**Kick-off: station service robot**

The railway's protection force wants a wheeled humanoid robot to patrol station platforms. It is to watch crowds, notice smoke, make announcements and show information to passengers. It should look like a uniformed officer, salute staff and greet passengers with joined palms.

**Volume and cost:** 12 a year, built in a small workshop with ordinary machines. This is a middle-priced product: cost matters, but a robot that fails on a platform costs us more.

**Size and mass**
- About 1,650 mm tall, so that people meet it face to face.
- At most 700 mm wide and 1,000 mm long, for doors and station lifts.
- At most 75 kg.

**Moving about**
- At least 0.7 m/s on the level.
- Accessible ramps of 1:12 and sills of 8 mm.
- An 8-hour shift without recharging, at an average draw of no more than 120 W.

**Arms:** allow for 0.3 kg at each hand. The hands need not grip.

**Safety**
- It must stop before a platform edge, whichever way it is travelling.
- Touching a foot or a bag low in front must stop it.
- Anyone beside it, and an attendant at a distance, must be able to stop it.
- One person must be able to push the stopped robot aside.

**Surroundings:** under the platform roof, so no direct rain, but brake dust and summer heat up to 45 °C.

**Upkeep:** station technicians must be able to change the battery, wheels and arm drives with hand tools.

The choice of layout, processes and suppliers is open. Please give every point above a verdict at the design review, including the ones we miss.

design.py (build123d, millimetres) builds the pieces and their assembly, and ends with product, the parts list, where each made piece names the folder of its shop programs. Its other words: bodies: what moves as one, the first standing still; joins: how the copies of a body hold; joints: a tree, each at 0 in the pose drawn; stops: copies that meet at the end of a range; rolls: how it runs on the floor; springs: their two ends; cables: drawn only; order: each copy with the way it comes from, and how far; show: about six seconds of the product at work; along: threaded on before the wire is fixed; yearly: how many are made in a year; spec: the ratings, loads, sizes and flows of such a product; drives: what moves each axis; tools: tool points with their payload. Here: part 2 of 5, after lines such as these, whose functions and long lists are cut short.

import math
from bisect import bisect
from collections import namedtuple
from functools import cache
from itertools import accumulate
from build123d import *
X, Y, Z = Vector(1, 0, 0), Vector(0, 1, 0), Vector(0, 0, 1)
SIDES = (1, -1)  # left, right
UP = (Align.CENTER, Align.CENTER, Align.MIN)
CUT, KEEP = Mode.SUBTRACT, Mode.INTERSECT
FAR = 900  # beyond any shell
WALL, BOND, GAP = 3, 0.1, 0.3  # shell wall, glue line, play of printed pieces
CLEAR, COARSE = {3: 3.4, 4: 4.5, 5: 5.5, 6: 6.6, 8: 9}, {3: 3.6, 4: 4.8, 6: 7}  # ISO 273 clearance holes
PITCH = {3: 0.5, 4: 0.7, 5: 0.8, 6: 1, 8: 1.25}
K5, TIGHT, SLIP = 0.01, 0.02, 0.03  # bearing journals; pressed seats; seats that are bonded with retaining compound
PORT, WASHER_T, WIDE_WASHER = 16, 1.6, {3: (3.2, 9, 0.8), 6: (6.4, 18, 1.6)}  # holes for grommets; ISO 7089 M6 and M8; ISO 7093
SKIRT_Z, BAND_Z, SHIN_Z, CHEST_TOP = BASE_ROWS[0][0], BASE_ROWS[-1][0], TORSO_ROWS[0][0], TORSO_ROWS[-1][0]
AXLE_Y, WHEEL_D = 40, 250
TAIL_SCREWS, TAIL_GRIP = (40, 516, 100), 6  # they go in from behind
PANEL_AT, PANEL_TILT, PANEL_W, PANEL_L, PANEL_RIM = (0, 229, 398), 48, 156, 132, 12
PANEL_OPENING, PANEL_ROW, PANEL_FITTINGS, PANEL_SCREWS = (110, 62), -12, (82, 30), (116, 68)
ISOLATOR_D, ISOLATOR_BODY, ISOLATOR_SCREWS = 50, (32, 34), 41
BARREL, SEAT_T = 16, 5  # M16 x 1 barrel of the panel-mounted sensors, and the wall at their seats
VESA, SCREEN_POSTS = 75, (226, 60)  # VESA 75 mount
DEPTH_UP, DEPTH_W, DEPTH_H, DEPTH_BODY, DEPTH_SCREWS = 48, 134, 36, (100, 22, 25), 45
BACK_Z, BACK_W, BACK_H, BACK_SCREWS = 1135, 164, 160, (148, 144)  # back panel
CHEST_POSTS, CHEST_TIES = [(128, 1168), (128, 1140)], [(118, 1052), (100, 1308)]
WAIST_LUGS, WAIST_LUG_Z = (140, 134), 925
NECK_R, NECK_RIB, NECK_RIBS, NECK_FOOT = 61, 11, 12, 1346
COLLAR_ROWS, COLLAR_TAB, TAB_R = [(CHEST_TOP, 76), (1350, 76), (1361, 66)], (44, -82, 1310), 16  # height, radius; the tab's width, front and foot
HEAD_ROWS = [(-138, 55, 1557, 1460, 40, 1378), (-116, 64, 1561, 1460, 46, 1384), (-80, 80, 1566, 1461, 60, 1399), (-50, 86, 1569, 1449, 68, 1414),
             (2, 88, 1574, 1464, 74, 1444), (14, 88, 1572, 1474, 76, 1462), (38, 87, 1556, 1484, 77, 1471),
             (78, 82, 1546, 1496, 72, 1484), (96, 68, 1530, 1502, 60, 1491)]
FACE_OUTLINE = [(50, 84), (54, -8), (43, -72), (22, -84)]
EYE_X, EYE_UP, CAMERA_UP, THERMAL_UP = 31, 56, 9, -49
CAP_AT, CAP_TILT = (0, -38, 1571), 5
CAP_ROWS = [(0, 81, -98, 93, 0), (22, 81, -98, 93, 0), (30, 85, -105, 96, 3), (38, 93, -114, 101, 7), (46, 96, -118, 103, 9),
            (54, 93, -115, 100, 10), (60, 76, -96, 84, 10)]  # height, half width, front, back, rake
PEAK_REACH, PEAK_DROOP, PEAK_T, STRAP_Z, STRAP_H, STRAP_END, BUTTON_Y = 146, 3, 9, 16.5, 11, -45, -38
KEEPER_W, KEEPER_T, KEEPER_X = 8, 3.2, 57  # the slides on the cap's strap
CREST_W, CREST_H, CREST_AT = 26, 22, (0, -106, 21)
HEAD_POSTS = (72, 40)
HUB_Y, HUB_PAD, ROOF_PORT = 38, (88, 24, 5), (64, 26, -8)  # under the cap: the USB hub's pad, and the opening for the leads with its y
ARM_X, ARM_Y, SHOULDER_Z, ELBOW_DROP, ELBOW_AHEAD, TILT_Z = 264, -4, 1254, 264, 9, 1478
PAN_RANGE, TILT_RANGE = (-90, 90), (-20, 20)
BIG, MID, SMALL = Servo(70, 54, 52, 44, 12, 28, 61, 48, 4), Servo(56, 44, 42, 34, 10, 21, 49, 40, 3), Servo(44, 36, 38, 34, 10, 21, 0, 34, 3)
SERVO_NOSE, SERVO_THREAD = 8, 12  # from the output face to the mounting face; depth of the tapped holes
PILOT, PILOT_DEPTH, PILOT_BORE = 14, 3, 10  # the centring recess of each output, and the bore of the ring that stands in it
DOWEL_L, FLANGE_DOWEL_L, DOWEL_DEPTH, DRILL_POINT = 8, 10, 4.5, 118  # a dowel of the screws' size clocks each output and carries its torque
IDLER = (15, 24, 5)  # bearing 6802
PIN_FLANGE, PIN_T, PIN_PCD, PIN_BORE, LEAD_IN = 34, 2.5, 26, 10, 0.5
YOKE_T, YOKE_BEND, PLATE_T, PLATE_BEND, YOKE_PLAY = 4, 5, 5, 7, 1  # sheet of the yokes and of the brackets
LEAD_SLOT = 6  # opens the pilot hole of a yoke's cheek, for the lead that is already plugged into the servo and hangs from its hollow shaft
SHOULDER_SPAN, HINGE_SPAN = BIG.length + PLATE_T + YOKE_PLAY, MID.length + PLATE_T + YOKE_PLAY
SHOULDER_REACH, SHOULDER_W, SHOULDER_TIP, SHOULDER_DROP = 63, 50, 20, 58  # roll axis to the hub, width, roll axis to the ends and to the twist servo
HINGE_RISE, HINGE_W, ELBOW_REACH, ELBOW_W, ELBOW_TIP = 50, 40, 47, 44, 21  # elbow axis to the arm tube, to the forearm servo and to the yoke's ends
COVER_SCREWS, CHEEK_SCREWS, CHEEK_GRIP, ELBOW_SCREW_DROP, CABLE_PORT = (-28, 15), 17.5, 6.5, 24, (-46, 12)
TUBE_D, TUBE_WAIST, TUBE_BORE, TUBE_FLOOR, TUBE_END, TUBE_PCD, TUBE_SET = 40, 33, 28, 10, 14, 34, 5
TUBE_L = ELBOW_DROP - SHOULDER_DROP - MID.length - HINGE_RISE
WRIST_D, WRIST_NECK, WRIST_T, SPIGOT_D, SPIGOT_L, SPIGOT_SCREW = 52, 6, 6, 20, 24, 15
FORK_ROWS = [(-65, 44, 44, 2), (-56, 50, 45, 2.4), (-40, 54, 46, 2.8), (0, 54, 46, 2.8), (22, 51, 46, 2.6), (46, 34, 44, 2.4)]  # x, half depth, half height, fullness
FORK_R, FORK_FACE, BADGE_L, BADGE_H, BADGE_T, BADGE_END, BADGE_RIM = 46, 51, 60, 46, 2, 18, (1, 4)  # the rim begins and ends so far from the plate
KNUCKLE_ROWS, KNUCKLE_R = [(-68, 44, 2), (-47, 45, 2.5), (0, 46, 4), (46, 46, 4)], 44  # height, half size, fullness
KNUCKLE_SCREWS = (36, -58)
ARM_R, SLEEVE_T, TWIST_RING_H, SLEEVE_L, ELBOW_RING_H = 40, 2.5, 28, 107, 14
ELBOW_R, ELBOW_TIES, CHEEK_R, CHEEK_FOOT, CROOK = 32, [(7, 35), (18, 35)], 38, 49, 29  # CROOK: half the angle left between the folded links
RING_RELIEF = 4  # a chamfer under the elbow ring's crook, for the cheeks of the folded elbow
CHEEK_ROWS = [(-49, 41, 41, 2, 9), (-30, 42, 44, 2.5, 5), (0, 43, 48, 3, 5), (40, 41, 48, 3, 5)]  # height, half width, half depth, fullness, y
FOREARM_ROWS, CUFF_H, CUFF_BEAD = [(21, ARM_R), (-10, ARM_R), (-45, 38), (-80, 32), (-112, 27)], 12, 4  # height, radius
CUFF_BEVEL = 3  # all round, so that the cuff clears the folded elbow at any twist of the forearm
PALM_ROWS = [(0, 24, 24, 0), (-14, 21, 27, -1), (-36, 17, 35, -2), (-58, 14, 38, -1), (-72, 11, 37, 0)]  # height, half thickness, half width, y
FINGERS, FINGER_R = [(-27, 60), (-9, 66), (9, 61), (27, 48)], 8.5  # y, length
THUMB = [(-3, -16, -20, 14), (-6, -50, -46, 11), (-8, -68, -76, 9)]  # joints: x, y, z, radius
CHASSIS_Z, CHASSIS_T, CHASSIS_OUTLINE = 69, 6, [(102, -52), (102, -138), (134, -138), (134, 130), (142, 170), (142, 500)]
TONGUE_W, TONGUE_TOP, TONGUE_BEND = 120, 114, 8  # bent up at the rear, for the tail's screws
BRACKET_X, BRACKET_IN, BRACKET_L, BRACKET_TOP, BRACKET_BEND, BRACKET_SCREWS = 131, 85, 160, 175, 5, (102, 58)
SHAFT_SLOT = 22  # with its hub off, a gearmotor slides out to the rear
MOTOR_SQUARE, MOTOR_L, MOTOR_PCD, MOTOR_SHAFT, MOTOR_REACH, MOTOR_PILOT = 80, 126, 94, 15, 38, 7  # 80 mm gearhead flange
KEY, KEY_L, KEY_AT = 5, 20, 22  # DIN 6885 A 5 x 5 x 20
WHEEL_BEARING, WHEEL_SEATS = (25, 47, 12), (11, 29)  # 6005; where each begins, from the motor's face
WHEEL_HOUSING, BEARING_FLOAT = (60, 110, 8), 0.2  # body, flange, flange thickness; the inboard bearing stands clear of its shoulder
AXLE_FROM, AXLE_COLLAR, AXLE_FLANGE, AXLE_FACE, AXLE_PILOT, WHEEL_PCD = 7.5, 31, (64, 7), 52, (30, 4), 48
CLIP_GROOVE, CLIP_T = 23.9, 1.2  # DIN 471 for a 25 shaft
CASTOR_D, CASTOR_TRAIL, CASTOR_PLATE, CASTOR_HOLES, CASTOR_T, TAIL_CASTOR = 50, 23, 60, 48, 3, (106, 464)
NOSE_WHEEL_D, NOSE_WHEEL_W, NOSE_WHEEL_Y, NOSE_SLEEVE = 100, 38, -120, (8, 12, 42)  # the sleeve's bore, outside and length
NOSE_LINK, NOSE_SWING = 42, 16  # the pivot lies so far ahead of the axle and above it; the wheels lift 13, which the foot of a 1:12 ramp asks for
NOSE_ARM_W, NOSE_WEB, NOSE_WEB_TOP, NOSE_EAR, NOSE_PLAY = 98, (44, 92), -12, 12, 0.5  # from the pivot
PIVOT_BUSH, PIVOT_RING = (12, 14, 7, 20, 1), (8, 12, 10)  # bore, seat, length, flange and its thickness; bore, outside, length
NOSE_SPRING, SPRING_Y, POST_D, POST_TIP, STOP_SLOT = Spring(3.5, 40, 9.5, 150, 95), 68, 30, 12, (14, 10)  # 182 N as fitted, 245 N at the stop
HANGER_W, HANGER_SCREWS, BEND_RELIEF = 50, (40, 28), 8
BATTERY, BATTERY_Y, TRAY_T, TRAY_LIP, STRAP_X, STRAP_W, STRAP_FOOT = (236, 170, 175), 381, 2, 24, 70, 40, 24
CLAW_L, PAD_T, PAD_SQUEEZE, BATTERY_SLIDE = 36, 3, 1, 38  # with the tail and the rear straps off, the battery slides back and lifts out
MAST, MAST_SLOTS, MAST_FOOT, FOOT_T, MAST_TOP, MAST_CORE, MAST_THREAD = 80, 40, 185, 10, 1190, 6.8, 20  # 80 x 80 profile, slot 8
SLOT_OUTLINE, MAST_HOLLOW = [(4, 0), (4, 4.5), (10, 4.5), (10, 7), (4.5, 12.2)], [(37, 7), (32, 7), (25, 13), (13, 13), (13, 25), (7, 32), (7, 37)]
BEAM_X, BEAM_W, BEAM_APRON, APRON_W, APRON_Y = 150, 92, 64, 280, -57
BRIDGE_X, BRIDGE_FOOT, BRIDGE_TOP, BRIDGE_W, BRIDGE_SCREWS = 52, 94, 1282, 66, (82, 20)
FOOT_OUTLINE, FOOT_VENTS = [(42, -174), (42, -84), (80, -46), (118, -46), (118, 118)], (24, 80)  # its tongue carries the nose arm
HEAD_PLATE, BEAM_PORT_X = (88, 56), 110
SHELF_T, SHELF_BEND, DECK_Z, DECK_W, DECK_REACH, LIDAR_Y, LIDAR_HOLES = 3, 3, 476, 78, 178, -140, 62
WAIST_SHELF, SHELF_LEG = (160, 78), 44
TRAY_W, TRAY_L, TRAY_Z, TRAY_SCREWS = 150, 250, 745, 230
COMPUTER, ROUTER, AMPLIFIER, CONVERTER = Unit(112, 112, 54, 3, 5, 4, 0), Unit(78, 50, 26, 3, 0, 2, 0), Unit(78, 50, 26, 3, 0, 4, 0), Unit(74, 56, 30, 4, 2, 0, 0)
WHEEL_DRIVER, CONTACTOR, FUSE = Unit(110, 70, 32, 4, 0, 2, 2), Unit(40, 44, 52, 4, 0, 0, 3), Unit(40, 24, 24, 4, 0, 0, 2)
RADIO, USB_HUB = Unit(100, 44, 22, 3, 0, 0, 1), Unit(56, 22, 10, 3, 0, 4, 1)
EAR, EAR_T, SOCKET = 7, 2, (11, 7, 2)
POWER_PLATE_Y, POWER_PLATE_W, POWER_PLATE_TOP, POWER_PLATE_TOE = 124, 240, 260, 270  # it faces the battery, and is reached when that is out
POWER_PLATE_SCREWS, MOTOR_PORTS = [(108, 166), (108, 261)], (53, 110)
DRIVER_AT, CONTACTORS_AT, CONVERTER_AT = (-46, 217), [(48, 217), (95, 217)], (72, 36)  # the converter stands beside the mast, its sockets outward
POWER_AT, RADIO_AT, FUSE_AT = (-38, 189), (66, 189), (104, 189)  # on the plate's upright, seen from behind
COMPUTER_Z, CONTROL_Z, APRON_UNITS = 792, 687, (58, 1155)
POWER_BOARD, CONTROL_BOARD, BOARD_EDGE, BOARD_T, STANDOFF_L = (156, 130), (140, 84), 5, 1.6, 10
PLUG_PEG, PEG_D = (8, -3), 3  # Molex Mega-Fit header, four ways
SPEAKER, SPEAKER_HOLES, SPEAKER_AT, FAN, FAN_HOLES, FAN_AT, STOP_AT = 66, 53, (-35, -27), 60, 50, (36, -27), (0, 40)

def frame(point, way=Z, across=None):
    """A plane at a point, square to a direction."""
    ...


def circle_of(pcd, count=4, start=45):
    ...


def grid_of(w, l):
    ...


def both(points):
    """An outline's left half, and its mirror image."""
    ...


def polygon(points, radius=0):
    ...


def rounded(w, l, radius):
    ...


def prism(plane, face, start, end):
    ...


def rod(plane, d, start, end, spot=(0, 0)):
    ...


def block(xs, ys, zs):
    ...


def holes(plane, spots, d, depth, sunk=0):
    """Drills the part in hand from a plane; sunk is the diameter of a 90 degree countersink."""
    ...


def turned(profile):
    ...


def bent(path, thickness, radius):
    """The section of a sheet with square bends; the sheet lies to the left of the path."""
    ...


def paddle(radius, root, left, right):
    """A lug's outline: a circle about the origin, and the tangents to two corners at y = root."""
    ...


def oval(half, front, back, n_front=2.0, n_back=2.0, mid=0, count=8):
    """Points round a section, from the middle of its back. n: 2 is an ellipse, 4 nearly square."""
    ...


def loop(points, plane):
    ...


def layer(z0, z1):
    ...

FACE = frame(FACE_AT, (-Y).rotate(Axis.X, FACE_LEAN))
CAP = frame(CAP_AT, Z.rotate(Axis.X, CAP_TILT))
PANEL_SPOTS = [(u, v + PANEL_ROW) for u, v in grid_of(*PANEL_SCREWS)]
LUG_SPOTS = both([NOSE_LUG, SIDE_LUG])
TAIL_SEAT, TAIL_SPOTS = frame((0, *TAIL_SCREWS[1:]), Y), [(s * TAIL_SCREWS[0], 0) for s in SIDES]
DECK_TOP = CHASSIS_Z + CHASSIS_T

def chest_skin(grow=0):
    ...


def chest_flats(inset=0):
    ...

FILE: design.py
def make_camera_pod():
    w, h, deep = DEPTH_BODY
    with BuildPart() as pod:
        with BuildSketch():
            SlotOverall(DEPTH_W, DEPTH_H)
        extrude(amount=WALL)
        chamfer(pod.faces().sort_by(Axis.Z)[-1].edges(), 1.5)
        add(prism(Plane.XY, rounded(DEPTH_W - 8, DEPTH_H - 6, 14), -deep - 2 * WALL, 0))
        add(prism(Plane.XY, rounded(DEPTH_W - 14, DEPTH_H - 12, 11), -deep - WALL, WALL), mode=CUT)
        holes(Plane.XY.offset(-deep), [(s * DEPTH_SCREWS / 2, 0) for s in SIDES], CLEAR[3], 2 * WALL)
        holes(Plane.XY.offset(-deep), [(0, 0)], 12, 2 * WALL)
    return pod.part


def make_neck_collar():
    (width, front, low), high = COLLAR_TAB, COLLAR_ROWS[-1][0]
    bore, seat, spigot = 2 * (NECK_R - WALL - 1), 2 * (NECK_R + GAP), 2 * (NECK_R + 2 - GAP)
    with BuildPart() as collar:
        add(prism(Plane.YZ, polygon([(front, low), (front, low + 17), (-NECK_R - 13, high - 12), (-NECK_R - 3, high - 12), (-NECK_R - 3, low)]), -width / 2, width / 2))
        add(prism(frame((0, 0, low + TAB_R), -Y), paddle(TAB_R, high - low, -width / 2 - 8, width / 2 + 8), 0, FAR), mode=KEEP)
        add(chest_skin(BOND) & chest_flats(-BOND), mode=CUT)
        add(turned([(bore, CHEST_TOP - 6), (spigot, CHEST_TOP - 6, 1), (spigot, CHEST_TOP), *((2 * r, z) for z, r in COLLAR_ROWS), (seat, high), (seat, NECK_FOOT), (bore, NECK_FOOT)]))
    return collar.part


# ---------------------------------------------------------------- neck, head and cap

def make_neck_sleeve():
    """A length of corrugated duct; its cuff stands in the collar, and the head nods over its top."""
    foot, first, root = NECK_FOOT - TILT_Z, COLLAR_ROWS[-1][0] + 2 - TILT_Z, NECK_R - WALL
    top = first + NECK_RIBS * NECK_RIB
    with BuildPart() as sleeve:
        with BuildSketch(Plane.YZ):
            with BuildLine():
                for z in range(first, top, NECK_RIB):
                    ThreePointArc((root, z), (NECK_R, z + NECK_RIB / 2 - 1), (root, z + NECK_RIB - 2))
                    Line((root, z + NECK_RIB - 2), (root, z + NECK_RIB))
                Polyline((root, top), (root - 1, top), (root - 1, foot), (NECK_R, foot), (NECK_R, first - 3), (root, first))
            make_face()
        revolve(axis=Axis.Z)
    return sleeve.part


def head_form(inset=0):
    rows = [(y - inset * (y == HEAD_ROWS[-1][0]), *rest) for y, *rest in HEAD_ROWS]
    sections = [frame((0, y, 0), -Y) * polygon(both([(half - inset - 8, top - 1.2 * inset), (half - inset, top - 8 - inset), (half - inset, crease), (jaw - inset, low + 1.2 * inset)]), 5 - inset / 2).outer_wire()
                for y, half, top, crease, jaw, low in rows]
    return Solid.make_loft(sections, ruled=True)


def make_head_shell():
    plate = TILT_Z + HINGE_RISE + YOKE_T
    posts = grid_of(*HEAD_POSTS)
    button = CAP.from_local_coords((0, BUTTON_Y, STRAP_Z))
    with BuildPart() as room:
        add(head_form(WALL))
        add(prism(FACE, rounded(FAR, FAR, 0), -SEAT_T, 60), mode=CUT)
        add([rod(Plane.XY, 14, plate, CAP_AT[2] + 20, spot) for spot in posts], mode=CUT)
    with BuildPart() as head:
        add(head_form())
        add(prism(FACE, rounded(FAR, FAR, 0), 0, 60), mode=CUT)
        add(prism(CAP, rounded(FAR, FAR, 0), -GAP, 60), mode=CUT)
        add(prism(CAP, Pos(0, BUTTON_Y) * rounded(2 * cap_inside(), 16, 2), -9, STRAP_Z + 8))  # the bar that the cap is screwed to
        add(prism(CAP, Pos(0, HUB_Y) * rounded(*HUB_PAD[:2], 3), -9, HUB_PAD[2]))
        add(room.part, mode=CUT)
        add(prism(CAP, Pos(0, ROOF_PORT[2]) * rounded(*ROOF_PORT[:2], 6), -12, 1), mode=CUT)
        holes(CAP.offset(HUB_PAD[2]), ears_of(USB_HUB, (0, HUB_Y)), 2.4, 16)
        add(prism(FACE, polygon(both([(FACE_OUTLINE[0][0] - 4, 72), (FACE_OUTLINE[1][0] - 7, -8), (FACE_OUTLINE[2][0] - 10, -66)]), 6), -10, 1), mode=CUT)
        for degrees in (TILT_RANGE[0] - 1, 0, TILT_RANGE[1] + 1):  # room for the neck as the head nods
            add(rod(frame((0, -ELBOW_AHEAD, TILT_Z), Z.rotate(Axis.X, degrees)), 2 * NECK_R + 5, -160, 24, (0, ELBOW_AHEAD)), mode=CUT)
        holes(Plane.XY.offset(plate + 6), posts, CLEAR[4], 6)
        holes(Plane.XY.offset(plate + 46), posts, 8.2, 40)
        for side in SIDES:
            holes(frame(button + X * side * cap_inside(), X * side), [(0, 0)], 7, 13)
    return head.part


def cap_inside():
    """Half the length of the bar inside the cap."""
    return CAP_ROWS[0][1] - 16


def make_face_panel():
    with BuildPart() as panel:
        extrude(polygon(both(FACE_OUTLINE), 8), SEAT_T)
        chamfer(panel.faces().sort_by(Axis.Z)[-1].edges(), 2)
        holes(Plane.XY.offset(SEAT_T), [(EYE_X, EYE_UP), (-EYE_X, EYE_UP), (0, CAMERA_UP), (0, THERMAL_UP)], BARREL + 0.4, SEAT_T)
    return panel.part


def cap_ring(row, grow=0):
    z, half, front, back, rake = row
    return loop(oval(half + grow, front - grow, back + grow), frame((0, 0, z), Z.rotate(Axis.X, -rake)))


def make_cap():
    half, front = CAP_ROWS[0][1:3]
    with BuildPart() as cap:
        add(Solid.extrude(Face(cap_ring(CAP_ROWS[0])), Z * CAP_ROWS[1][0]))
        add(Solid.make_loft([cap_ring(row) for row in CAP_ROWS[1:]]))
        with BuildPart(mode=Mode.PRIVATE) as peak:
            with BuildSketch(frame((0, front / 2, 0), Z.rotate(Axis.X, PEAK_DROOP))):
                Ellipse(half + 3, PEAK_REACH + front / 2)
                Rectangle(FAR, FAR, align=(Align.CENTER, Align.MIN), mode=CUT)
            extrude(amount=PEAK_T)
            fillet(peak.edges().filter_by(GeomType.ELLIPSE), 3)
        add(peak.part)
        add(prism(Plane.XY, Face(cap_ring(CAP_ROWS[0], 1)), -20, 0), mode=CUT)
        add(Solid.make_loft([cap_ring((-1, *CAP_ROWS[0][1:]), -WALL), cap_ring(CAP_ROWS[1], -WALL), cap_ring(CAP_ROWS[4], -8), cap_ring((CAP_ROWS[-1][0] - WALL, *CAP_ROWS[-1][1:]), -WALL)], ruled=True), mode=CUT)
        for side in SIDES:  # bosses under the strap's buttons
            seat = frame((side * cap_inside(), BUTTON_Y, STRAP_Z), X * side)
            add(rod(seat, 12, 0, 14))
            holes(seat.offset(20), [(0, 0)], CLEAR[6], 20)
    return cap.part


def make_cap_strap():
    with BuildPart() as strap:
        add(Solid.extrude(Face(cap_ring(CAP_ROWS[0], 2), [cap_ring(CAP_ROWS[0], BOND)]), Z * STRAP_H))
        add(block((-8, 8), (CREST_AT[1], CAP_ROWS[0][2] - 1), (0, STRAP_H)))  # pad for the badge
        slides = Solid.extrude(Face(cap_ring(CAP_ROWS[0], KEEPER_T), [cap_ring(CAP_ROWS[0], 1)]), Z * STRAP_H)
        add([slides & block((s * (KEEPER_X - KEEPER_W / 2), s * (KEEPER_X + KEEPER_W / 2)), (-FAR, 0), (0, STRAP_H)) for s in SIDES])
        add(block((-FAR, FAR), (STRAP_END, FAR), (-1, STRAP_H + 1)), mode=CUT)
    return strap.part


def make_cap_badge():
    with BuildPart() as badge:
        with BuildSketch():
            Ellipse(CREST_W / 2, CREST_H / 2)
        extrude(amount=3)
        chamfer(badge.faces().sort_by(Axis.Z)[-1].edges(), 1)
    return badge.part


# ---------------------------------------------------------------- arm covers and hands

def badge_outline(grow=0):
    r = BADGE_H / 2 + grow
    face = Pos(BADGE_END - BADGE_H / 2) * Rot(0, 0, -90) * paddle(r, BADGE_H / 2 - BADGE_L - grow, -r, r)
    return face.fillet_2d(3 + grow, face.vertices().group_by(Axis.X)[0])


@cache
def make_shoulder_cover_a():
    """One half of the red fork: behind on the left arm, in front on the right."""
    side, spots = frame((0, 0, 0), Y, X), [(COVER_SCREWS[0], s * COVER_SCREWS[1]) for s in SIDES]
    cheek = SHOULDER_SPAN / 2 + YOKE_T
    with BuildPart() as rim:
        add(prism(side, badge_outline(BADGE_RIM[1]), FORK_FACE - 9, FORK_FACE + BADGE_T))
        fillet(rim.faces().sort_by(Axis.Y)[-1].edges(), 2)
    with BuildPart() as cover:
        add(Solid.make_loft([loop(oval(deep, -high, high, n, n), frame((x, 0, 0), X)) for x, deep, high, n in FORK_ROWS]))
        add(prism(side, Rot(0, 0, -90) * paddle(FORK_R - 3, FORK_ROWS[0][0] - 1, -FORK_R - 6, FORK_R + 6), 0.5, FORK_FACE), mode=KEEP)
        add(rim.part)
        add(prism(side, badge_outline(BADGE_RIM[0]), FORK_FACE, FAR), mode=CUT)
        add(prism(side, Rot(0, 0, 90) * paddle(KNUCKLE_R + 1, -60, -FORK_R - 20, FORK_R + 20), -1, SHOULDER_SPAN / 2 + 0.5), mode=CUT)
        add([block((x, 0), (-1, SHOULDER_SPAN / 2 + 0.5), (-FAR, z)) for x, z in ((-KNUCKLE_R - 2, 0), (-18, FAR))], mode=CUT)
        add(block((-FAR, SHOULDER_TIP + 0.5), (-1, cheek), (-SHOULDER_W / 2 - 0.5, SHOULDER_W / 2 + 0.5)), mode=CUT)
        add(rod(side, PIN_FLANGE + 5, 0, cheek + 8), mode=CUT)
        add(prism(Plane.XY, polygon([(12, 0), (12, FORK_FACE - 2.5), (-42, FORK_FACE - 2.5), (-54, cheek + 6), (-54, 0)]), -6, 6), mode=CUT)  # cable way
        holes(side.offset(FORK_FACE), spots, CLEAR[3], FORK_FACE)
        holes(side.offset(FORK_FACE), spots, 6.4, FORK_FACE - cheek - 6)
    return cover.part


def make_shoulder_cover_b():
    with BuildPart() as cover:
        add(make_shoulder_cover_a())
        mirror(about=Plane.XZ, mode=Mode.REPLACE)
    return cover.part


def knuckle_half(side):
    """The blue shoulder knuckle, which closes round the roll servo and its bracket."""
    axis, spots = frame((0, 0, 0), -Y), [(s * KNUCKLE_SCREWS[0], KNUCKLE_SCREWS[1]) for s in SIDES]
    half = SHOULDER_SPAN / 2 - 0.5
    with BuildPart() as knuckle:
        add(Solid.make_loft([loop(oval(r, -r, r, n, n), Plane.XY.offset(z)) for z, r, n in KNUCKLE_ROWS]))
        add(prism(axis, paddle(KNUCKLE_R, KNUCKLE_ROWS[0][0] - 1, -KNUCKLE_R - 2, KNUCKLE_R + 2), -FAR, FAR), mode=KEEP)
        add([block((-FAR, FAR), (s * half, s * FAR), (-FORK_R - 1, FAR)) for s in SIDES], mode=CUT)
        add(rod(axis, BIG.d + 0.2, -half, half), mode=CUT)
        add([block((-SHOULDER_W / 2 - 1, SHOULDER_W / 2 + 1), (s * (half - PLATE_T - 1), s * half), (-SHOULDER_DROP, 0)) for s in SIDES], mode=CUT)
        add(block((-SHOULDER_W / 2 - 1, SHOULDER_W / 2 + 1), (-half, half), (-SHOULDER_DROP - 1, -FORK_R)), mode=CUT)
        add(rod(Plane.XY, MID.d + 1, -FAR, -FORK_R), mode=CUT)
        way = [(-6, half), (10, half), (MID.d / 2 + 9, 5), (MID.d / 2 + 9, -5), (10, -half), (-6, -half)]  # for the lead from the roll servo to the twist servo
        add(prism(Plane.XY, polygon(way), KNUCKLE_ROWS[0][0] - 1, 9 - BIG.d / 2), mode=CUT)
        add(block((0, side * FAR), (-FAR, FAR), (-FAR, FAR)), mode=KEEP)
        if side > 0:
            holes(Plane.YZ.offset(13), spots, 2.4, 13)
        else:
            holes(Plane.YZ, spots, CLEAR[3], 6)
            holes(Plane.YZ.offset(-6), spots, 6.2, FAR)
    return knuckle.part


def make_knuckle_outer():
    return knuckle_half(1)


def make_knuckle_inner():
    return knuckle_half(-1)


def sleeve_ribs(top, bottom, reach):
    """Ribs that centre a sleeve on its arm tube; the rear one takes the screw."""
    ribs = [block((-1.5, 1.5), (TUBE_D / 2 + 0.2, reach), (bottom, top)).rotate(Axis.Z, a) for a in (90, 180, 270)]
    return [*ribs, block((-5, 5), (TUBE_D / 2 + 0.05, reach), (bottom, top))]


def sleeve_screw_hole():
    seat = frame((0, TUBE_D / 2 + 4, -TUBE_SET), Y)
    holes(seat, [(0, 0)], CLEAR[3], 5)
    holes(seat.offset(30), [(0, 0)], 6.2, 30)


SLEEVE_TOP = KNUCKLE_ROWS[0][0] - 1 - TWIST_RING_H + SHOULDER_DROP + MID.length  # above the top of the upper arm's tube


def make_arm_sleeve():
    inside = 2 * (ARM_R - SLEEVE_T)
    with BuildPart() as sleeve:
        add(turned([(inside, SLEEVE_TOP), (2 * ARM_R, SLEEVE_TOP), (2 * ARM_R, SLEEVE_TOP - SLEEVE_L), (inside, SLEEVE_TOP - SLEEVE_L)]))
        add(sleeve_ribs(0, SLEEVE_TOP - SLEEVE_L, ARM_R - 1.5))
        sleeve_screw_hole()
    return sleeve.part


def make_twist_ring():
    inside = 2 * (ARM_R - SLEEVE_T)
    with BuildPart() as ring:
        add(turned([(inside - 5, TWIST_RING_H), (2 * ARM_R, TWIST_RING_H, 0.6), (2 * ARM_R, 0), (inside - GAP, 0), (inside - GAP, -4, 0.6), (inside - 5, -4)]))
    return ring.part


def crook():
    """What is left open in front of the elbow, above its axis, so that the links can fold."""
    run = 100 * math.tan(math.radians(CROOK))
    return prism(Plane.YZ, polygon([(0, 0), (-run, 100), (-100, 100), (-100, 0)]), -FAR, FAR)


ELBOW_RING_Z = SLEEVE_TOP - SLEEVE_L - ELBOW_RING_H + TUBE_L + HINGE_RISE  # its floor, above the elbow axis


def make_elbow_ring():
    slope, floor, top = math.tan(math.radians(CROOK)), ELBOW_RING_Z, ELBOW_RING_Z + RING_RELIEF
    with BuildPart() as ring:
        with Locations((0, ELBOW_AHEAD, ELBOW_RING_Z)):
            add(turned([(0, 0), (2 * ARM_R, 0, 0.6), (2 * ARM_R, ELBOW_RING_H), (0, ELBOW_RING_H)]))
        add(prism(Plane.XY, Pos(0, ELBOW_AHEAD) * rounded(HINGE_SPAN + 1, HINGE_W + 3, 2), 0, FAR), mode=CUT)
        add(crook(), mode=CUT)
        add(prism(Plane.YZ, polygon([(RING_RELIEF - slope * floor, floor), (-slope * top, top), (-FAR, top), (-FAR, floor)]), -FAR, FAR), mode=CUT)
    return ring.part


def elbow_half(side):
    """The blue elbow knuckle, about the elbow axis."""
    half, top, ties = HINGE_SPAN / 2 - 0.5, ELBOW_RING_Z - GAP, ELBOW_TIES[0][1]
    room = (ELBOW_AHEAD - HINGE_W / 2 - 2, ELBOW_AHEAD + HINGE_W / 2 + 1)  # for the bracket
    with BuildPart() as knuckle:
        add(prism(Plane.YZ, paddle(ELBOW_R, top, -19, ELBOW_AHEAD + 31), -half, half))
        add(rod(Plane.YZ, MID.d + 0.2, -half, half), mode=CUT)
        add(prism(Plane.YZ, paddle(27, ties, *room), -half, PLATE_T + 1 - half), mode=CUT)
        add([block((-half, x), room, (z, top)) for x, z in ((PLATE_T + 1 - half, ties), (half - 2, ties + 4))], mode=CUT)
        add(block((-half, 2), (-9, ELBOW_AHEAD + 7), (0, top)), mode=CUT)  # plug and cable
        add(block((-FAR, FAR), (0, side * FAR), (-FAR, FAR)), mode=KEEP)
        if side < 0:
            holes(Plane.XZ.offset(13), ELBOW_TIES, 2.4, 13)
        else:
            holes(Plane.XZ, ELBOW_TIES, CLEAR[3], 6)
            holes(Plane.XZ.offset(-6), ELBOW_TIES, 6.2, FAR)
    return knuckle.part


def make_elbow_knuckle_front():
    return elbow_half(-1)


def make_elbow_knuckle_rear():
    return elbow_half(1)


def elbow_cheek(side):
    """One half of the red elbow fork, about the elbow axis: 1 on the servo's output, -1 on the idler."""
    outward, cheek, floor = frame((0, 0, 0), X), HINGE_SPAN / 2 + YOKE_T, ELBOW_REACH - YOKE_T
    def between(a, b):
        return sorted((side * a, side * b))
    with BuildPart() as cover:
        add(Solid.make_loft([loop(oval(half, -deep, deep, n, n), frame((0, y, z))) for z, half, deep, n, y in CHEEK_ROWS]))
        add(prism(outward, Pos(3, -1) * paddle(CHEEK_R, -CHEEK_FOOT, -29, CHEEK_ROWS[0][2] + ELBOW_AHEAD), *between(0.2, 60)), mode=KEEP)
        add(block((-HINGE_SPAN / 2 - GAP, HINGE_SPAN / 2 + GAP), (-FAR, FAR), (2 - floor, FAR)), mode=CUT)
        add(prism(outward, polygon([(41.2, FAR), (41.2, 2 - floor), (49, -CHEEK_FOOT + 2), (49, -FAR), (FAR, -FAR), (FAR, FAR)]), -FAR, FAR), mode=CUT)  # no feather edge behind
        add(prism(outward, paddle(ELBOW_W / 2 + 0.5, 10 - floor, ELBOW_AHEAD - ELBOW_W / 2 - 0.5, ELBOW_AHEAD + ELBOW_W / 2 + 0.5), -cheek, cheek), mode=CUT)
        add(block((-cheek, cheek), (ELBOW_AHEAD - ELBOW_W / 2 - 0.5, ELBOW_AHEAD + ELBOW_W / 2 + 0.5), (-FAR, 10 - floor)), mode=CUT)
        if side > 0:
            add(rod(outward, MID.out_pcd + 8, 0, cheek + PIN_T + 2.5), mode=CUT)  # the pilot flange and its screws
            way = [(-6, 1), (-1, 6), (5, 4), (17, -17), (14, -CHEEK_FOOT - 1), (5, -CHEEK_FOOT - 1), (8, -20), (0, -6), (-5, -4)]  # for the forearm's lead
            add(prism(outward, polygon(way), 0, cheek + 7.5), mode=CUT)
            add(prism(outward, polygon(way), 0, cheek + 10) & layer(-CHEEK_FOOT / 2, FAR), mode=CUT)
        else:
            add(rod(outward, PIN_FLANGE + 1, 0, -cheek - 6), mode=CUT)
        for spot in cheek_screws(side):
            seat = frame((side * (cheek + CHEEK_GRIP), *spot), X * side)
            holes(seat, [(0, 0)], CLEAR[3], CHEEK_GRIP)
            holes(seat.offset(10), [(0, 0)], 6.4, 10)
    return cover.part


def cheek_screws(side):
    return [(0, s * CHEEK_SCREWS) for s in SIDES] if side > 0 else [(ELBOW_AHEAD + 4, -ELBOW_SCREW_DROP)]


def make_elbow_cheek_output():
    return elbow_cheek(1)


def make_elbow_cheek_idler():
    return elbow_cheek(-1)


def make_forearm_sleeve():
    top, end = FOREARM_ROWS[0][0], FOREARM_ROWS[-1][0]
    with BuildPart() as form:
        with BuildSketch(Plane.XZ):
            with BuildLine():
                Spline(*((r, z) for z, r in FOREARM_ROWS[1:]), tangents=((0, -1), (-0.1, -1)))
                Polyline((FOREARM_ROWS[-1][1], end), (0, end), (0, top), (ARM_R, top), (ARM_R, FOREARM_ROWS[1][0]))
            make_face()
        revolve(axis=Axis.Z)
    with BuildPart() as room:
        add(turned([(0, top), *((2 * (r - SLEEVE_T), z) for z, r in FOREARM_ROWS[:-1]), (TUBE_D + 0.4, end + 8), (TUBE_D + 0.4, end), (0, end)]))
        add(sleeve_ribs(0, end, ARM_R), mode=CUT)
    with BuildPart() as sleeve:
        add(form.part)
        add(room.part, mode=CUT)
        sleeve_screw_hole()
    return sleeve.part


def make_forearm_cuff():
    inside, bevel_foot = 2 * (ARM_R - SLEEVE_T), CUFF_H - CUFF_BEVEL / math.tan(math.radians(CROOK))
    with BuildPart() as cuff:
        add(turned([(inside - 4, CUFF_H), (2 * (ARM_R - CUFF_BEVEL), CUFF_H), (2 * ARM_R, bevel_foot), (2 * ARM_R, 0), (inside - GAP, 0), (inside - GAP, -4, 0.6), (inside - 4, -4)]))
        with Locations((0, 0, CUFF_BEAD / 2 + GAP)):
            Torus(ARM_R - 0.5, CUFF_BEAD / 2)
    return cuff.part


def make_wrist_ring():
    with BuildPart() as ring:
        add(turned([(TUBE_D + 1, 0), (WRIST_D + 1, 0), (WRIST_D, 0.5 - WRIST_NECK, 0.6), (TUBE_D + 1, 0.5 - WRIST_NECK)]))
    return ring.part


def digit(joints):
    """A finger or thumb through joints (x, y, z, radius)."""
    parts = []
    for a, b in zip(joints, joints[1:]):
        way = Vector(b[:3]) - Vector(a[:3])
        parts.append(Solid.make_cone(a[3] - 0.3, b[3] - 0.3, way.length, frame(a[:3], way)))
    return parts + [Solid.make_sphere(r, frame((x, y, z), Y)) for x, y, z, r in joints]


@cache
def make_hand_left():
    knuckles = PALM_ROWS[-1][0] + 4
    with BuildPart() as hand:
        add(Solid.make_loft([loop(oval(thick, -wide, wide, 2 - z / 90, 2 - z / 90), frame((0, y, z))) for z, thick, wide, y in PALM_ROWS]))
        for y, length in FINGERS:
            add(digit([(0, y, knuckles, FINGER_R + 0.2), (-2, y, knuckles - 0.5 * length, FINGER_R), (-8, 0.95 * y, knuckles - 0.92 * length, FINGER_R - 1.5)]))
        add(digit(THUMB))
        holes(Plane.XY, [(0, 0)], SPIGOT_D + 0.2, SPIGOT_L + 1)
        seat = frame((-SPIGOT_D / 2 - 5, 0, -SPIGOT_SCREW), -X)
        holes(seat, [(0, 0)], CLEAR[4], 6)
        holes(seat.offset(20), [(0, 0)], 8, 20)
    return hand.part


def make_hand_right():
    with BuildPart() as hand:
        add(make_hand_left())
        mirror(about=Plane.YZ, mode=Mode.REPLACE)
    return hand.part


# ---------------------------------------------------------------- chassis and frame

def ears_of(unit, spot=(0, 0), upright=False):
    return around(spot, circle_of(unit.w + 2 * EAR, 2, 90 * upright))


def around(centre, spots):
    return [(centre[0] + x, centre[1] + y) for x, y in spots]


def board_holes(size):
    return grid_of(size[0] - 2 * BOARD_EDGE, size[1] - 2 * BOARD_EDGE)


FOOT_EARS = [*ears_of(WHEEL_DRIVER, DRIVER_AT), *(p for spot in CONTACTORS_AT for p in ears_of(CONTACTOR, spot, True))]
UPRIGHT = frame((0, POWER_PLATE_Y + SHELF_T, 0), Y, -X)
BRACKET_SPOTS = around((0, AXLE_Y), grid_of(2 * BRACKET_SCREWS[0], 2 * BRACKET_SCREWS[1]))
STRAP_SPOTS = grid_of(2 * STRAP_X, BATTERY[1] + 2 * STRAP_FOOT - 20)
MAST_CORES = grid_of(MAST_SLOTS, MAST_SLOTS)
TUBE_SPOTS, ROOT_SPOTS = circle_of(TUBE_PCD, 3, 0), circle_of(TUBE_PCD, 3, 180)  # at a tube's end, and in the root of a hinge yoke


def make_chassis_plate():
    top = Plane.XY.offset(CHASSIS_T)
    with BuildPart() as plate:
        extrude(polygon(both(CHASSIS_OUTLINE), 12), CHASSIS_T)
        tongue = [(CHASSIS_OUTLINE[-1][1] - 10, 0), (TAIL_SCREWS[1], 0), (TAIL_SCREWS[1], TONGUE_TOP - CHASSIS_Z)]
        add(prism(Plane.YZ, bent(tongue, CHASSIS_T, TONGUE_BEND), -TONGUE_W / 2, TONGUE_W / 2))
        holes(frame(TAIL_SEAT.origin - Z * CHASSIS_Z, Y), TAIL_SPOTS, 6, CHASSIS_T)
        holes(top, BRACKET_SPOTS, CLEAR[5], CHASSIS_T)
        holes(top, LUG_SPOTS, COARSE[6], CHASSIS_T)
        holes(top, [p for c in both([TAIL_CASTOR]) for p in around(c, grid_of(CASTOR_HOLES, CASTOR_HOLES))], 5, CHASSIS_T)
        holes(top, around((0, BATTERY_Y), STRAP_SPOTS), 6, CHASSIS_T)
        holes(top, both(POWER_PLATE_SCREWS), 5, CHASSIS_T)
        holes(top, FOOT_EARS, 7, CHASSIS_T)  # room for the tips of screws
        with BuildSketch():  # the air leaves under the motors
            with Locations(*[(x, AXLE_Y) for x in (-48, -16, 16, 48)]):
                SlotOverall(90, 12, rotation=90)
        extrude(amount=CHASSIS_T, mode=CUT)
    return plate.part

def make_drive_bracket():
    """About the middle of the gearhead's face; x points outward."""
    low, high, inner = DECK_TOP - WHEEL_D / 2, BRACKET_TOP - WHEEL_D / 2, BRACKET_IN - BRACKET_X
    spots = [(BRACKET_SCREWS[0] - BRACKET_X, s * BRACKET_SCREWS[1]) for s in SIDES]
    with BuildPart() as bracket:
        add(prism(Plane.XZ, bent([(inner, low), (PLATE_T, low), (PLATE_T, high), (inner, high)], PLATE_T, BRACKET_BEND), -BRACKET_L / 2, BRACKET_L / 2))
        holes(Plane.YZ.offset(PLATE_T), [(0, 0)], WHEEL_BEARING[1] + 1, PLATE_T)
        add(block((0, PLATE_T), (0, BRACKET_L), (-SHAFT_SLOT / 2, SHAFT_SLOT / 2)), mode=CUT)
        holes(Plane.YZ.offset(PLATE_T), circle_of(MOTOR_PCD), CLEAR[6], PLATE_T)
        holes(Plane.XY.offset(high), spots, 5, high - low)
    return bracket.part


def wheel_housing_profile():
    (body, flange, thick), (_, seat, width) = WHEEL_HOUSING, WHEEL_BEARING
    start, inner, outer, seat = PLATE_T, WHEEL_SEATS[0] + BEARING_FLOAT, WHEEL_SEATS[1], seat + SLIP
    return [(seat, start, 0.4), (flange, start, 0.5), (flange, start + thick, 0.5), (body, start + thick), (body, outer + width, 0.5),
            (seat, outer + width, 0.5), (seat, outer), (round(seat) - 5, outer, 0.3), (round(seat) - 5, inner + width, 0.3), (seat, inner + width)]


def make_wheel_housing():
    with BuildPart() as housing:
        add(turned(wheel_housing_profile()))
        holes(Plane.XY.offset(PLATE_T + WHEEL_HOUSING[2]), circle_of(MOTOR_PCD), CLEAR[6], WHEEL_HOUSING[2])
    return housing.part


def axle_profile(stock=0):
    """stock: what is left on the journal for grinding."""
    journal, collar, back, end = WHEEL_BEARING[0] + K5 + stock, WHEEL_SEATS[1] + WHEEL_BEARING[2], AXLE_FACE - AXLE_FLANGE[1], AXLE_FACE + AXLE_PILOT[1]
    return [(MOTOR_SHAFT, AXLE_FROM), (journal, AXLE_FROM, 0.5), (journal, collar), (AXLE_COLLAR, collar), (AXLE_COLLAR, back), (AXLE_FLANGE[0], back, 0.5),
            (AXLE_FLANGE[0], AXLE_FACE, 0.5), (AXLE_PILOT[0] - 0.05, AXLE_FACE), (AXLE_PILOT[0] - 0.05, end, 0.5), (MOTOR_SHAFT, end)]


CLIP_SLOT = (WHEEL_SEATS[0] - CLIP_T - 0.1, WHEEL_SEATS[0])
KEYWAY_TO = MOTOR_SHAFT / 2 + 2.3


def make_axle():
    with BuildPart() as axle:
        add(turned(axle_profile()))
        add(turned([(CLIP_GROOVE, CLIP_SLOT[0]), (30, CLIP_SLOT[0]), (30, CLIP_SLOT[1]), (CLIP_GROOVE, CLIP_SLOT[1])]), mode=CUT)
        add(block((0, KEYWAY_TO), (-KEY / 2, KEY / 2), (0, FAR)), mode=CUT)
        holes(Plane.XY.offset(AXLE_FACE), circle_of(WHEEL_PCD), 6, AXLE_FLANGE[1])
    return axle.part


def spacer_profile():
    bore, low, high = WHEEL_BEARING[0] + 0.2, WHEEL_SEATS[0] + WHEEL_BEARING[2], WHEEL_SEATS[1]
    return [(bore, low, 0.3), (AXLE_COLLAR, low, 0.3), (AXLE_COLLAR, high, 0.3), (bore, high, 0.3)]


def make_wheel_spacer():
    """Between the inner rings, so that no pressing force goes through the balls."""
    with BuildPart() as spacer:
        add(turned(spacer_profile()))
    return spacer.part


PIVOT = Vector(0, NOSE_WHEEL_Y - NOSE_LINK, NOSE_WHEEL_D / 2 + NOSE_LINK)  # arm, hanger and post are drawn about it
NOSE_AXLE, HANGER_TOP = (NOSE_LINK, -NOSE_LINK), MAST_FOOT - FOOT_T - PIVOT.Z
HANGER_HALF, HANGER_SPOTS = NOSE_ARM_W / 2 - PLATE_T - PIVOT_BUSH[4] - NOSE_PLAY, around((0, HANGER_W / 2 - NOSE_EAR), grid_of(*HANGER_SCREWS))
POST_THREADS, PILOT_PAST = [(8, 18), (8, 20)], 4  # in its head and its foot; the tapping drill goes further


def make_nose_arm():
    half, (front, rear), (y, z) = NOSE_ARM_W / 2, NOSE_WEB, NOSE_AXLE
    straight, outside = NOSE_WEB_TOP - PLATE_T - BRACKET_BEND - 2, frame((NOSE_ARM_W / 2, 0, 0), X)
    with BuildSketch() as cheek:
        add(polygon([(-NOSE_EAR, straight), (-NOSE_EAR, straight - 8), (y - 12, z - 15), (y + 12, z - 15), (rear, straight - 8), (rear, straight)]))
        fillet([corner for corner in cheek.vertices() if corner.Y < straight - 1], 10)
        add(paddle(NOSE_EAR, straight, -NOSE_EAR, front - BEND_RELIEF))
        with Locations((front - BEND_RELIEF / 2, straight)):
            Circle(BEND_RELIEF / 2, mode=CUT)
    with BuildPart() as arm:
        add(prism(Plane.XZ, bent([(half, straight), (half, NOSE_WEB_TOP), (-half, NOSE_WEB_TOP), (-half, straight)], PLATE_T, BRACKET_BEND), -rear, -front))
        add([prism(Plane.YZ, cheek.sketch.face(), x, x + PLATE_T) for x in (-half, half - PLATE_T)])
        holes(outside, [(0, 0)], PIVOT_BUSH[1], NOSE_ARM_W)
        holes(outside, [NOSE_AXLE], CLEAR[8], NOSE_ARM_W)
        with BuildSketch(frame((0, SPRING_Y - 1, NOSE_WEB_TOP))):  # for the stop screw
            SlotOverall(*STOP_SLOT, rotation=90)
        extrude(amount=-PLATE_T, mode=CUT)
    return arm.part


def make_nose_hanger():
    half = HANGER_HALF
    with BuildPart() as hanger:
        add(prism(Plane.XZ, bent([(half, -NOSE_EAR), (half, HANGER_TOP), (-half, HANGER_TOP), (-half, -NOSE_EAR)], YOKE_T, YOKE_BEND), NOSE_EAR - HANGER_W, NOSE_EAR))
        holes(frame((half, 0, 0), X), [(0, 0)], CLEAR[8], 2 * half)
        holes(Plane.XY.offset(HANGER_TOP), HANGER_SPOTS, CLEAR[6], YOKE_T)
    return hanger.part


def post_profile():
    """The arm's web comes to lie on the cone at its foot."""
    swing = math.radians(NOSE_SWING)
    tip, rim = (((SPRING_Y + d / 2) * math.sin(swing) + NOSE_WEB_TOP) / math.cos(swing) for d in (POST_TIP, POST_D))
    return [(0, tip), (POST_TIP, tip), (POST_D, rim), (POST_D, HANGER_TOP, 0.5), (0, HANGER_TOP)]


def make_spring_post():
    """Guides the nose arm's spring, and is the arm's upper stop."""
    (_, foot), *_, (_, head) = post_profile()
    with BuildPart() as post:
        add(turned(post_profile()))
        for end, (d, depth) in zip((Plane.XY.offset(head), frame((0, 0, foot), -Z)), POST_THREADS):
            holes(end, [(0, 0)], round(d - PITCH[d], 1), depth + PILOT_PAST)
            holes(end, [(0, 0)], d, depth)
    return post.part


def make_nose_spring():
    with BuildPart() as spring:
        add(make_ring(NOSE_SPRING.outer - 2 * NOSE_SPRING.wire, NOSE_SPRING.outer, 0, NOSE_SPRING.fitted))
    return spring.part


def make_power_plate():
    path, top = [(POWER_PLATE_Y, POWER_PLATE_TOP), (POWER_PLATE_Y, DECK_TOP), (POWER_PLATE_TOE, DECK_TOP)], Plane.XY.offset(DECK_TOP + SHELF_T)
    with BuildPart() as plate:
        add(prism(Plane.YZ, bent(path, SHELF_T, SHELF_BEND), -POWER_PLATE_W / 2, POWER_PLATE_W / 2))
        fillet(plate.edges().filter_by(Axis.Y).group_by(Axis.Z)[-1] + plate.edges().filter_by(Axis.Z).group_by(Axis.Y)[-1], 6)
        holes(top, both(POWER_PLATE_SCREWS), CLEAR[5], SHELF_T)
        holes(top, FOOT_EARS, 4, SHELF_T)
        holes(UPRIGHT, around(POWER_AT, board_holes(POWER_BOARD)) + ears_of(RADIO, RADIO_AT, True), 3, SHELF_T)
        holes(UPRIGHT, ears_of(FUSE, FUSE_AT, True), 4, SHELF_T)
        holes(UPRIGHT, both([MOTOR_PORTS]), PORT, SHELF_T)
    return plate.part


def make_battery_tray():
    half, long = BATTERY[0] / 2 + 0.5 + TRAY_T, BATTERY[1] / 2 + STRAP_FOOT
    with BuildPart() as tray:
        add(prism(Plane.XZ, bent([(-half, TRAY_LIP), (-half, 0), (half, 0), (half, TRAY_LIP)], TRAY_T, TRAY_T), -long, long))
        holes(Plane.XY.offset(TRAY_T), STRAP_SPOTS, CLEAR[6], TRAY_T)
    return tray.part


def make_battery_strap():
    """Half of a strap: a foot, a leg, and a claw over the battery's top."""
    half, high = BATTERY[1] / 2, BATTERY[2] + PAD_T - PAD_SQUEEZE
    with BuildPart() as strap:
        add(prism(Plane.YZ, bent([(half - CLAW_L, high), (half, high), (half, 0), (half + STRAP_FOOT, 0)], TRAY_T, TRAY_T), -STRAP_W / 2, STRAP_W / 2))
        holes(Plane.XY.offset(TRAY_T), [(0, STRAP_SPOTS[0][1])], CLEAR[6], TRAY_T)
    return strap.part


def make_mast_foot():
    top = Plane.XY.offset(FOOT_T)
    with BuildPart() as foot:
        extrude(polygon(both(FOOT_OUTLINE), 10), FOOT_T)
        holes(top, MAST_CORES + [(0, PIVOT.Y + SPRING_Y)], CLEAR[8], FOOT_T)
        holes(top, BRACKET_SPOTS, CLEAR[5], FOOT_T)
        holes(top, around((0, PIVOT.Y), HANGER_SPOTS), 6, FOOT_T)
        holes(top, ears_of(CONVERTER, CONVERTER_AT, True), 4, FOOT_T)
        holes(top, both([FOOT_VENTS]), 24, FOOT_T)  # air goes down to the motors
    return foot.part


def mast_section():
    """The profile's outline, and its hollow."""
    half, side, quarter = MAST / 2, [], MAST_HOLLOW
    for centre in (MAST_SLOTS / 2, -MAST_SLOTS / 2):
        side += [(centre + x, half - depth) for x, depth in both(SLOT_OUTLINE)]
    side = [(half - 2, half), *side, (2 - half, half)]
    return [[(x * c - y * s, x * s + y * c) for c, s in ((1, 0), (0, 1), (-1, 0), (0, -1)) for x, y in part] for part in (side, quarter)]


def make_mast():
    outline, hollow = mast_section()
    length = MAST_TOP - MAST_FOOT
    with BuildPart() as mast:
        extrude(polygon(outline) - polygon(hollow), length)
        for end in (Plane.XY.offset(length), frame((0, 0, 0), -Z)):
            holes(end, MAST_CORES, MAST_CORE, MAST_THREAD + 5)
            holes(end, MAST_CORES, 8, MAST_THREAD)
    return mast.part


SHELF_SCREWS = [(s * MAST_SLOTS / 2, SHELF_LEG - 14) for s in SIDES]


def shelf(width, reach):
    """An angle on the mast's face (y = 0): the shelf lies on z = 0, the leg stands up."""
    with BuildPart() as angle:
        add(prism(Plane.YZ, bent([(MAST / 2 - reach, 0), (0, 0), (0, SHELF_LEG)], SHELF_T, SHELF_BEND), -width / 2, width / 2))
        add(prism(Plane.XY, rounded(width, 2 * reach - MAST, 8), 0, SHELF_LEG), mode=KEEP)
        holes(Plane.XZ.offset(SHELF_T), SHELF_SCREWS, CLEAR[6], SHELF_T)
    return angle.part


def make_lidar_shelf():
    with BuildPart() as deck:
        add(shelf(DECK_W, DECK_REACH))
        holes(Plane.XY.offset(SHELF_T), around((0, LIDAR_Y + MAST / 2), grid_of(LIDAR_HOLES, LIDAR_HOLES)), 3, SHELF_T)
    return deck.part


def make_waist_shelf():
    with BuildPart() as rib:
        add(shelf(*WAIST_SHELF))
        holes(Plane.XY.offset(SHELF_T), [(s * WAIST_LUGS[0] / 2, (MAST - WAIST_LUGS[1]) / 2) for s in SIDES], 3, SHELF_T)
    return rib.part


TRAY_SPOTS = [(s * MAST_SLOTS / 2, s * TRAY_SCREWS / 2) for s in SIDES]


def make_electronics_tray():
    top = Plane.XY.offset(SHELF_T)
    with BuildPart() as tray:
        extrude(rounded(TRAY_W, TRAY_L, 8), SHELF_T)
        holes(top, TRAY_SPOTS, CLEAR[6], SHELF_T)
        holes(top, ears_of(COMPUTER, (0, COMPUTER_Z - TRAY_Z)), 3, SHELF_T)
        holes(top, around((0, CONTROL_Z - TRAY_Z), board_holes(CONTROL_BOARD)), 3, SHELF_T)
    return tray.part


APRON = frame((0, APRON_Y - PLATE_T, 0), -Y)
BRIDGE_SPOTS = grid_of(2 * BRIDGE_SCREWS[0], 2 * BRIDGE_SCREWS[1])


def make_shoulder_beam():
    half, axis, top = BEAM_X + PLATE_T, SHOULDER_Z - MAST_TOP, Plane.XY.offset(PLATE_T)
    with BuildPart() as beam:
        add(prism(Plane.XZ, bent([(-half, axis + BEAM_W), (-half, 0), (half, 0), (half, axis + BEAM_W)], PLATE_T, PLATE_BEND), -BEAM_W, BEAM_W))
        add(prism(frame((0, ARM_Y, axis), X), paddle(BEAM_W / 2, -axis, -BEAM_W / 2, BEAM_W / 2), -half, half), mode=KEEP)
        add(prism(Plane.YZ, bent([(0, PLATE_T), (APRON_Y - PLATE_T, PLATE_T), (APRON_Y - PLATE_T, -BEAM_APRON)], PLATE_T, PLATE_BEND), -APRON_W / 2, APRON_W / 2))
        holes(frame((half, ARM_Y, axis), X), [(0, 0)], BIG.pilot + 0.5, 2 * half)
        holes(frame((half, ARM_Y, axis), X), circle_of(BIG.front_pcd), CLEAR[4], 2 * half)
        holes(top, MAST_CORES, CLEAR[8], PLATE_T)
        holes(top, BRIDGE_SPOTS, 5, PLATE_T)
        holes(top, [(s * BEAM_PORT_X, ARM_Y) for s in SIDES], PORT, PLATE_T)
        holes(frame((0, APRON_Y, -MAST_TOP), Y, -X), both(CHEST_POSTS), CLEAR[4], PLATE_T)
        holes(frame(APRON.origin - Z * MAST_TOP, -Y), [p for unit, spot in zip((ROUTER, AMPLIFIER), both([APRON_UNITS])) for p in ears_of(unit, spot)], 3, PLATE_T)
    return beam.part


def make_neck_bridge():
    high = BRIDGE_TOP - MAST_TOP - PLATE_T
    with BuildPart() as bridge:
        add(prism(Plane.XZ, bent(both([(-BRIDGE_FOOT, 0), (-BRIDGE_X, 0), (-BRIDGE_X, high - PLATE_T)]), PLATE_T, PLATE_BEND), -BRIDGE_W / 2, BRIDGE_W / 2))
        holes(Plane.XY.offset(high), [(0, 0)], MID.pilot + 0.5, PLATE_T)
        holes(Plane.XY.offset(high), circle_of(MID.front_pcd), CLEAR[3], PLATE_T)
        holes(Plane.XY.offset(PLATE_T), BRIDGE_SPOTS, CLEAR[5], PLATE_T)
    return bridge.part


def make_screen_bracket():
    top = Plane.XY.offset(TRAY_T)
    with BuildPart() as bracket:
        extrude(rounded(SCREEN_POSTS[0] + 12, VESA + 17, 8), TRAY_T)
        holes(top, grid_of(VESA, VESA) + grid_of(*SCREEN_POSTS), CLEAR[4], TRAY_T)
        holes(top, [(0, 0)], 40, TRAY_T)  # plugs
    return bracket.part


def make_back_panel():
    top = Plane.XY.offset(SHELF_T)
    with BuildPart() as panel:
        with BuildSketch():
            RectangleRounded(BACK_W, BACK_H, 8)
            for centre in (SPEAKER_AT, FAN_AT):  # grilles
                for k in range(-3, 4):
                    with Locations((centre[0], centre[1] + 7.5 * k)):
                        SlotOverall(round(2 * math.sqrt(27 ** 2 - (7.5 * k) ** 2)), 4, mode=CUT)
        extrude(amount=SHELF_T)
        holes(top, grid_of(*BACK_SCREWS) + around(FAN_AT, grid_of(FAN_HOLES, FAN_HOLES)), CLEAR[4], SHELF_T)
        holes(top, around(SPEAKER_AT, grid_of(SPEAKER_HOLES, SPEAKER_HOLES)), 3, SHELF_T)
        holes(top, [STOP_AT], 22.3, SHELF_T)
    return panel.part


SWITCH_SPOTS = dict(zip(("Key switch", "Charging socket", "Start button", "Brake release key switch"), around((0, PANEL_ROW), grid_of(*PANEL_FITTINGS))))
ISOLATOR_SPOTS = circle_of(ISOLATOR_SCREWS, 2, 90)


def make_switch_panel():
    top = Plane.XY.offset(SHELF_T)
    with BuildPart() as panel:
        extrude(rounded(PANEL_W - 2 * PANEL_RIM - 1, PANEL_L - 2 * PANEL_RIM - 1, 6), SHELF_T)
        holes(top, PANEL_SPOTS, CLEAR[4], SHELF_T)
        holes(top, SWITCH_SPOTS.values(), BARREL + 0.4, SHELF_T)
        holes(top, [(0, PANEL_ROW)], ISOLATOR_BODY[0] + 0.5, SHELF_T)
        holes(top, around((0, PANEL_ROW), ISOLATOR_SPOTS), 3, SHELF_T)
    return panel.part


def make_head_plate():
    top = Plane.XY.offset(YOKE_T)
    with BuildPart() as plate:
        extrude(rounded(*HEAD_PLATE, 8), YOKE_T)
        holes(top, TUBE_SPOTS, 3, YOKE_T)
        holes(top, grid_of(*HEAD_POSTS), 4, YOKE_T)
    return plate.part


def make_shoulder_plate():
    """The bright plate that hides the fork's screws."""
    with BuildPart() as plate:
        extrude(badge_outline(), BADGE_T)
    return plate.part


def board(size, pegs=()):
    with BuildPart() as blank:
        Box(*size, BOARD_T, align=UP)
        holes(Plane.XY.offset(BOARD_T), board_holes(size), 3.2, BOARD_T)
        if pegs:
            holes(Plane.XY.offset(BOARD_T), pegs, PEG_D, BOARD_T)
    return blank.part


def make_power_board():
    return board(POWER_BOARD, [spot for port in ("wheels", "left arm", "right arm", "neck") for spot in around(POWER_PORTS[port], both([PLUG_PEG]))])


def make_control_board():
    return board(CONTROL_BOARD)


# ---------------------------------------------------------------- joints

OUTPUT_PROUD = SERVO_NOSE - PLATE_T  # how far a servo's output stands out of the sheet that it is screwed to
NECK_TUBE_Z = TILT_Z - ELBOW_REACH - TUBE_L
# Shoulders and neck turn in their servos' own bearings, of 60 and 30 N m; an arm asks for 12. A hub only bridges the way to the link.
Hub = namedtuple("Hub", "servo length spigot")
PITCH_HUB, PAN_HUB = Hub(BIG, ARM_X - SHOULDER_REACH - BEAM_X - SERVO_NOSE, 18), Hub(MID, NECK_TUBE_Z - BRIDGE_TOP - OUTPUT_PROUD, PILOT)


def spigot_profile(face):
    """Stands in the recess of an output whose face is at this height, clear of its floor."""
    end = face - PILOT_DEPTH + 0.5
    return [(PILOT_BORE, end, LEAD_IN), (PILOT - SLIP, end, 0.3)]


def hub_profile(hub):
    d, face, spigot = hub.servo.out, hub.length, hub.spigot - SLIP
    return [*spigot_profile(0), (PILOT - SLIP, 0), (d, 0, 0.5), (d, face, 0.5), (spigot, face), (spigot, face + PILOT_DEPTH, 0.3), (PILOT_BORE, face + PILOT_DEPTH, LEAD_IN)]


def dowel_hole(plane, servo, depth, side=1):
    """On the circle of the output's screws, between two of them."""
    holes(plane, [(side * servo.out_pcd / 2, 0)], servo.m + TIGHT, depth)


def pilot_profile():
    return [(PILOT_BORE, -PILOT_DEPTH, LEAD_IN), (PILOT - SLIP, -PILOT_DEPTH, 0.3), (PILOT - SLIP, YOKE_T, LEAD_IN), (PILOT_BORE, YOKE_T, LEAD_IN)]


def make_pilot_ring():
    """Centres a tube on a servo's output."""
    with BuildPart() as ring:
        add(turned(pilot_profile()))
    return ring.part


def flange_profile(servo):
    d = servo.out_pcd + 2 * servo.m + 1
    return [*spigot_profile(-YOKE_T), (PILOT - SLIP, 0), (d, 0, 0.3), (d, PIN_T, 0.3), (PILOT_BORE, PIN_T, LEAD_IN)]


def pilot_flange(servo):
    """Centres and clocks a yoke's cheek on a servo's output. Two M3 screws jack it off with its dowel, and the servo then slides out of the yoke."""
    top = Plane.XY.offset(PIN_T)
    with BuildPart() as flange:
        add(turned(flange_profile(servo)))
        holes(top, circle_of(servo.out_pcd), CLEAR[servo.m], PIN_T)
        holes(top, circle_of(servo.out_pcd, 2, 90), 3, PIN_T)
        dowel_hole(top, servo, PIN_T)
    return flange.part


def make_large_pilot_flange():
    return pilot_flange(BIG)


def make_medium_pilot_flange():
    return pilot_flange(MID)


def plain_hub(hub):
    with BuildPart() as body:
        add(turned(hub_profile(hub)))
        holes(Plane.XY.offset(hub.length), circle_of(hub.servo.out_pcd), COARSE[hub.servo.m], hub.length)
        for end in (frame((0, 0, 0), -Z), Plane.XY.offset(hub.length)):
            dowel_hole(end, hub.servo, DOWEL_DEPTH)
            point, radius = Plane(end.from_local_coords((hub.servo.out_pcd / 2, 0, -DOWEL_DEPTH)), z_dir=-end.z_dir), (hub.servo.m + TIGHT) / 2
            add(Solid.make_cone(radius, 0, radius * math.tan(math.radians(90 - DRILL_POINT / 2)), point), mode=CUT)
    return body.part


def make_shoulder_hub():
    return plain_hub(PITCH_HUB)


def make_neck_hub():
    return plain_hub(PAN_HUB)


COVER_SPOTS = [(COVER_SCREWS[0], s * COVER_SCREWS[1]) for s in SIDES]


def lead_slot(cheek):
    add(prism(cheek, Pos(FAR / 2, 0) * rounded(FAR, LEAD_SLOT, 0), -YOKE_T, 0), mode=CUT)


def make_shoulder_yoke(slotted=True):
    """About the roll axis (y); the output is in front, the idler behind."""
    half, wide = SHOULDER_SPAN / 2 + YOKE_T, SHOULDER_W / 2
    front, back, root = frame((0, -half, 0), -Y), frame((0, half, 0), Y), frame((-SHOULDER_REACH, 0, 0), -X)
    with BuildPart() as yoke:
        add(prism(Plane.XY, bent([(SHOULDER_TIP, half), (-SHOULDER_REACH, half), (-SHOULDER_REACH, -half), (SHOULDER_TIP, -half)], YOKE_T, YOKE_BEND), -wide, wide))
        holes(root, [(0, 0)], PITCH_HUB.spigot, YOKE_T)
        holes(root, circle_of(BIG.out_pcd), CLEAR[4], YOKE_T)
        holes(front, circle_of(BIG.out_pcd), CLEAR[4], YOKE_T)
        holes(front, [(0, 0)], PILOT, YOKE_T, sunk=PILOT + 2 * LEAD_IN)
        dowel_hole(root, BIG, YOKE_T)
        dowel_hole(front, BIG, YOKE_T, -1)
        holes(back, [(0, 0)], IDLER[0], YOKE_T, sunk=IDLER[0] + 2 * LEAD_IN)
        holes(back, circle_of(PIN_PCD), 3, YOKE_T)
        holes(front, [(CABLE_PORT[0], 0)], CABLE_PORT[1], YOKE_T)
        holes(front, COVER_SPOTS, 3, 2 * half)
        if slotted:
            lead_slot(front)
    return yoke.part


def servo_seat(plane, servo):
    """A bracket's holes for a servo's rear screws and for the idler bearing."""
    holes(plane, [(0, 0)], IDLER[1] + SLIP, PLATE_T, sunk=IDLER[1] + 2 * LEAD_IN)
    holes(plane, circle_of(servo.rear_pcd), CLEAR[servo.m], PLATE_T, sunk=2.24 * servo.m + 0.2)


def make_shoulder_bracket():
    """About the roll axis: the web carries the roll servo, the foot the twist servo."""
    web, toe, half = SHOULDER_SPAN / 2 - YOKE_PLAY, -SHOULDER_W / 2, SHOULDER_W / 2
    with BuildPart() as bracket:
        add(prism(Plane.YZ, bent([(toe, -SHOULDER_DROP), (web, -SHOULDER_DROP), (web, half)], PLATE_T, PLATE_BEND), -half, half))
        fillet(bracket.edges().filter_by(Axis.Y).group_by(Axis.Z)[-1], 4)
        fillet(bracket.edges().filter_by(Axis.Z).group_by(Axis.Y)[0], 8)
        servo_seat(frame((0, web, 0), Y), BIG)
        foot = Plane.XY.offset(PLATE_T - SHOULDER_DROP)
        holes(foot, circle_of(MID.rear_pcd), CLEAR[3], PLATE_T)
    return bracket.part
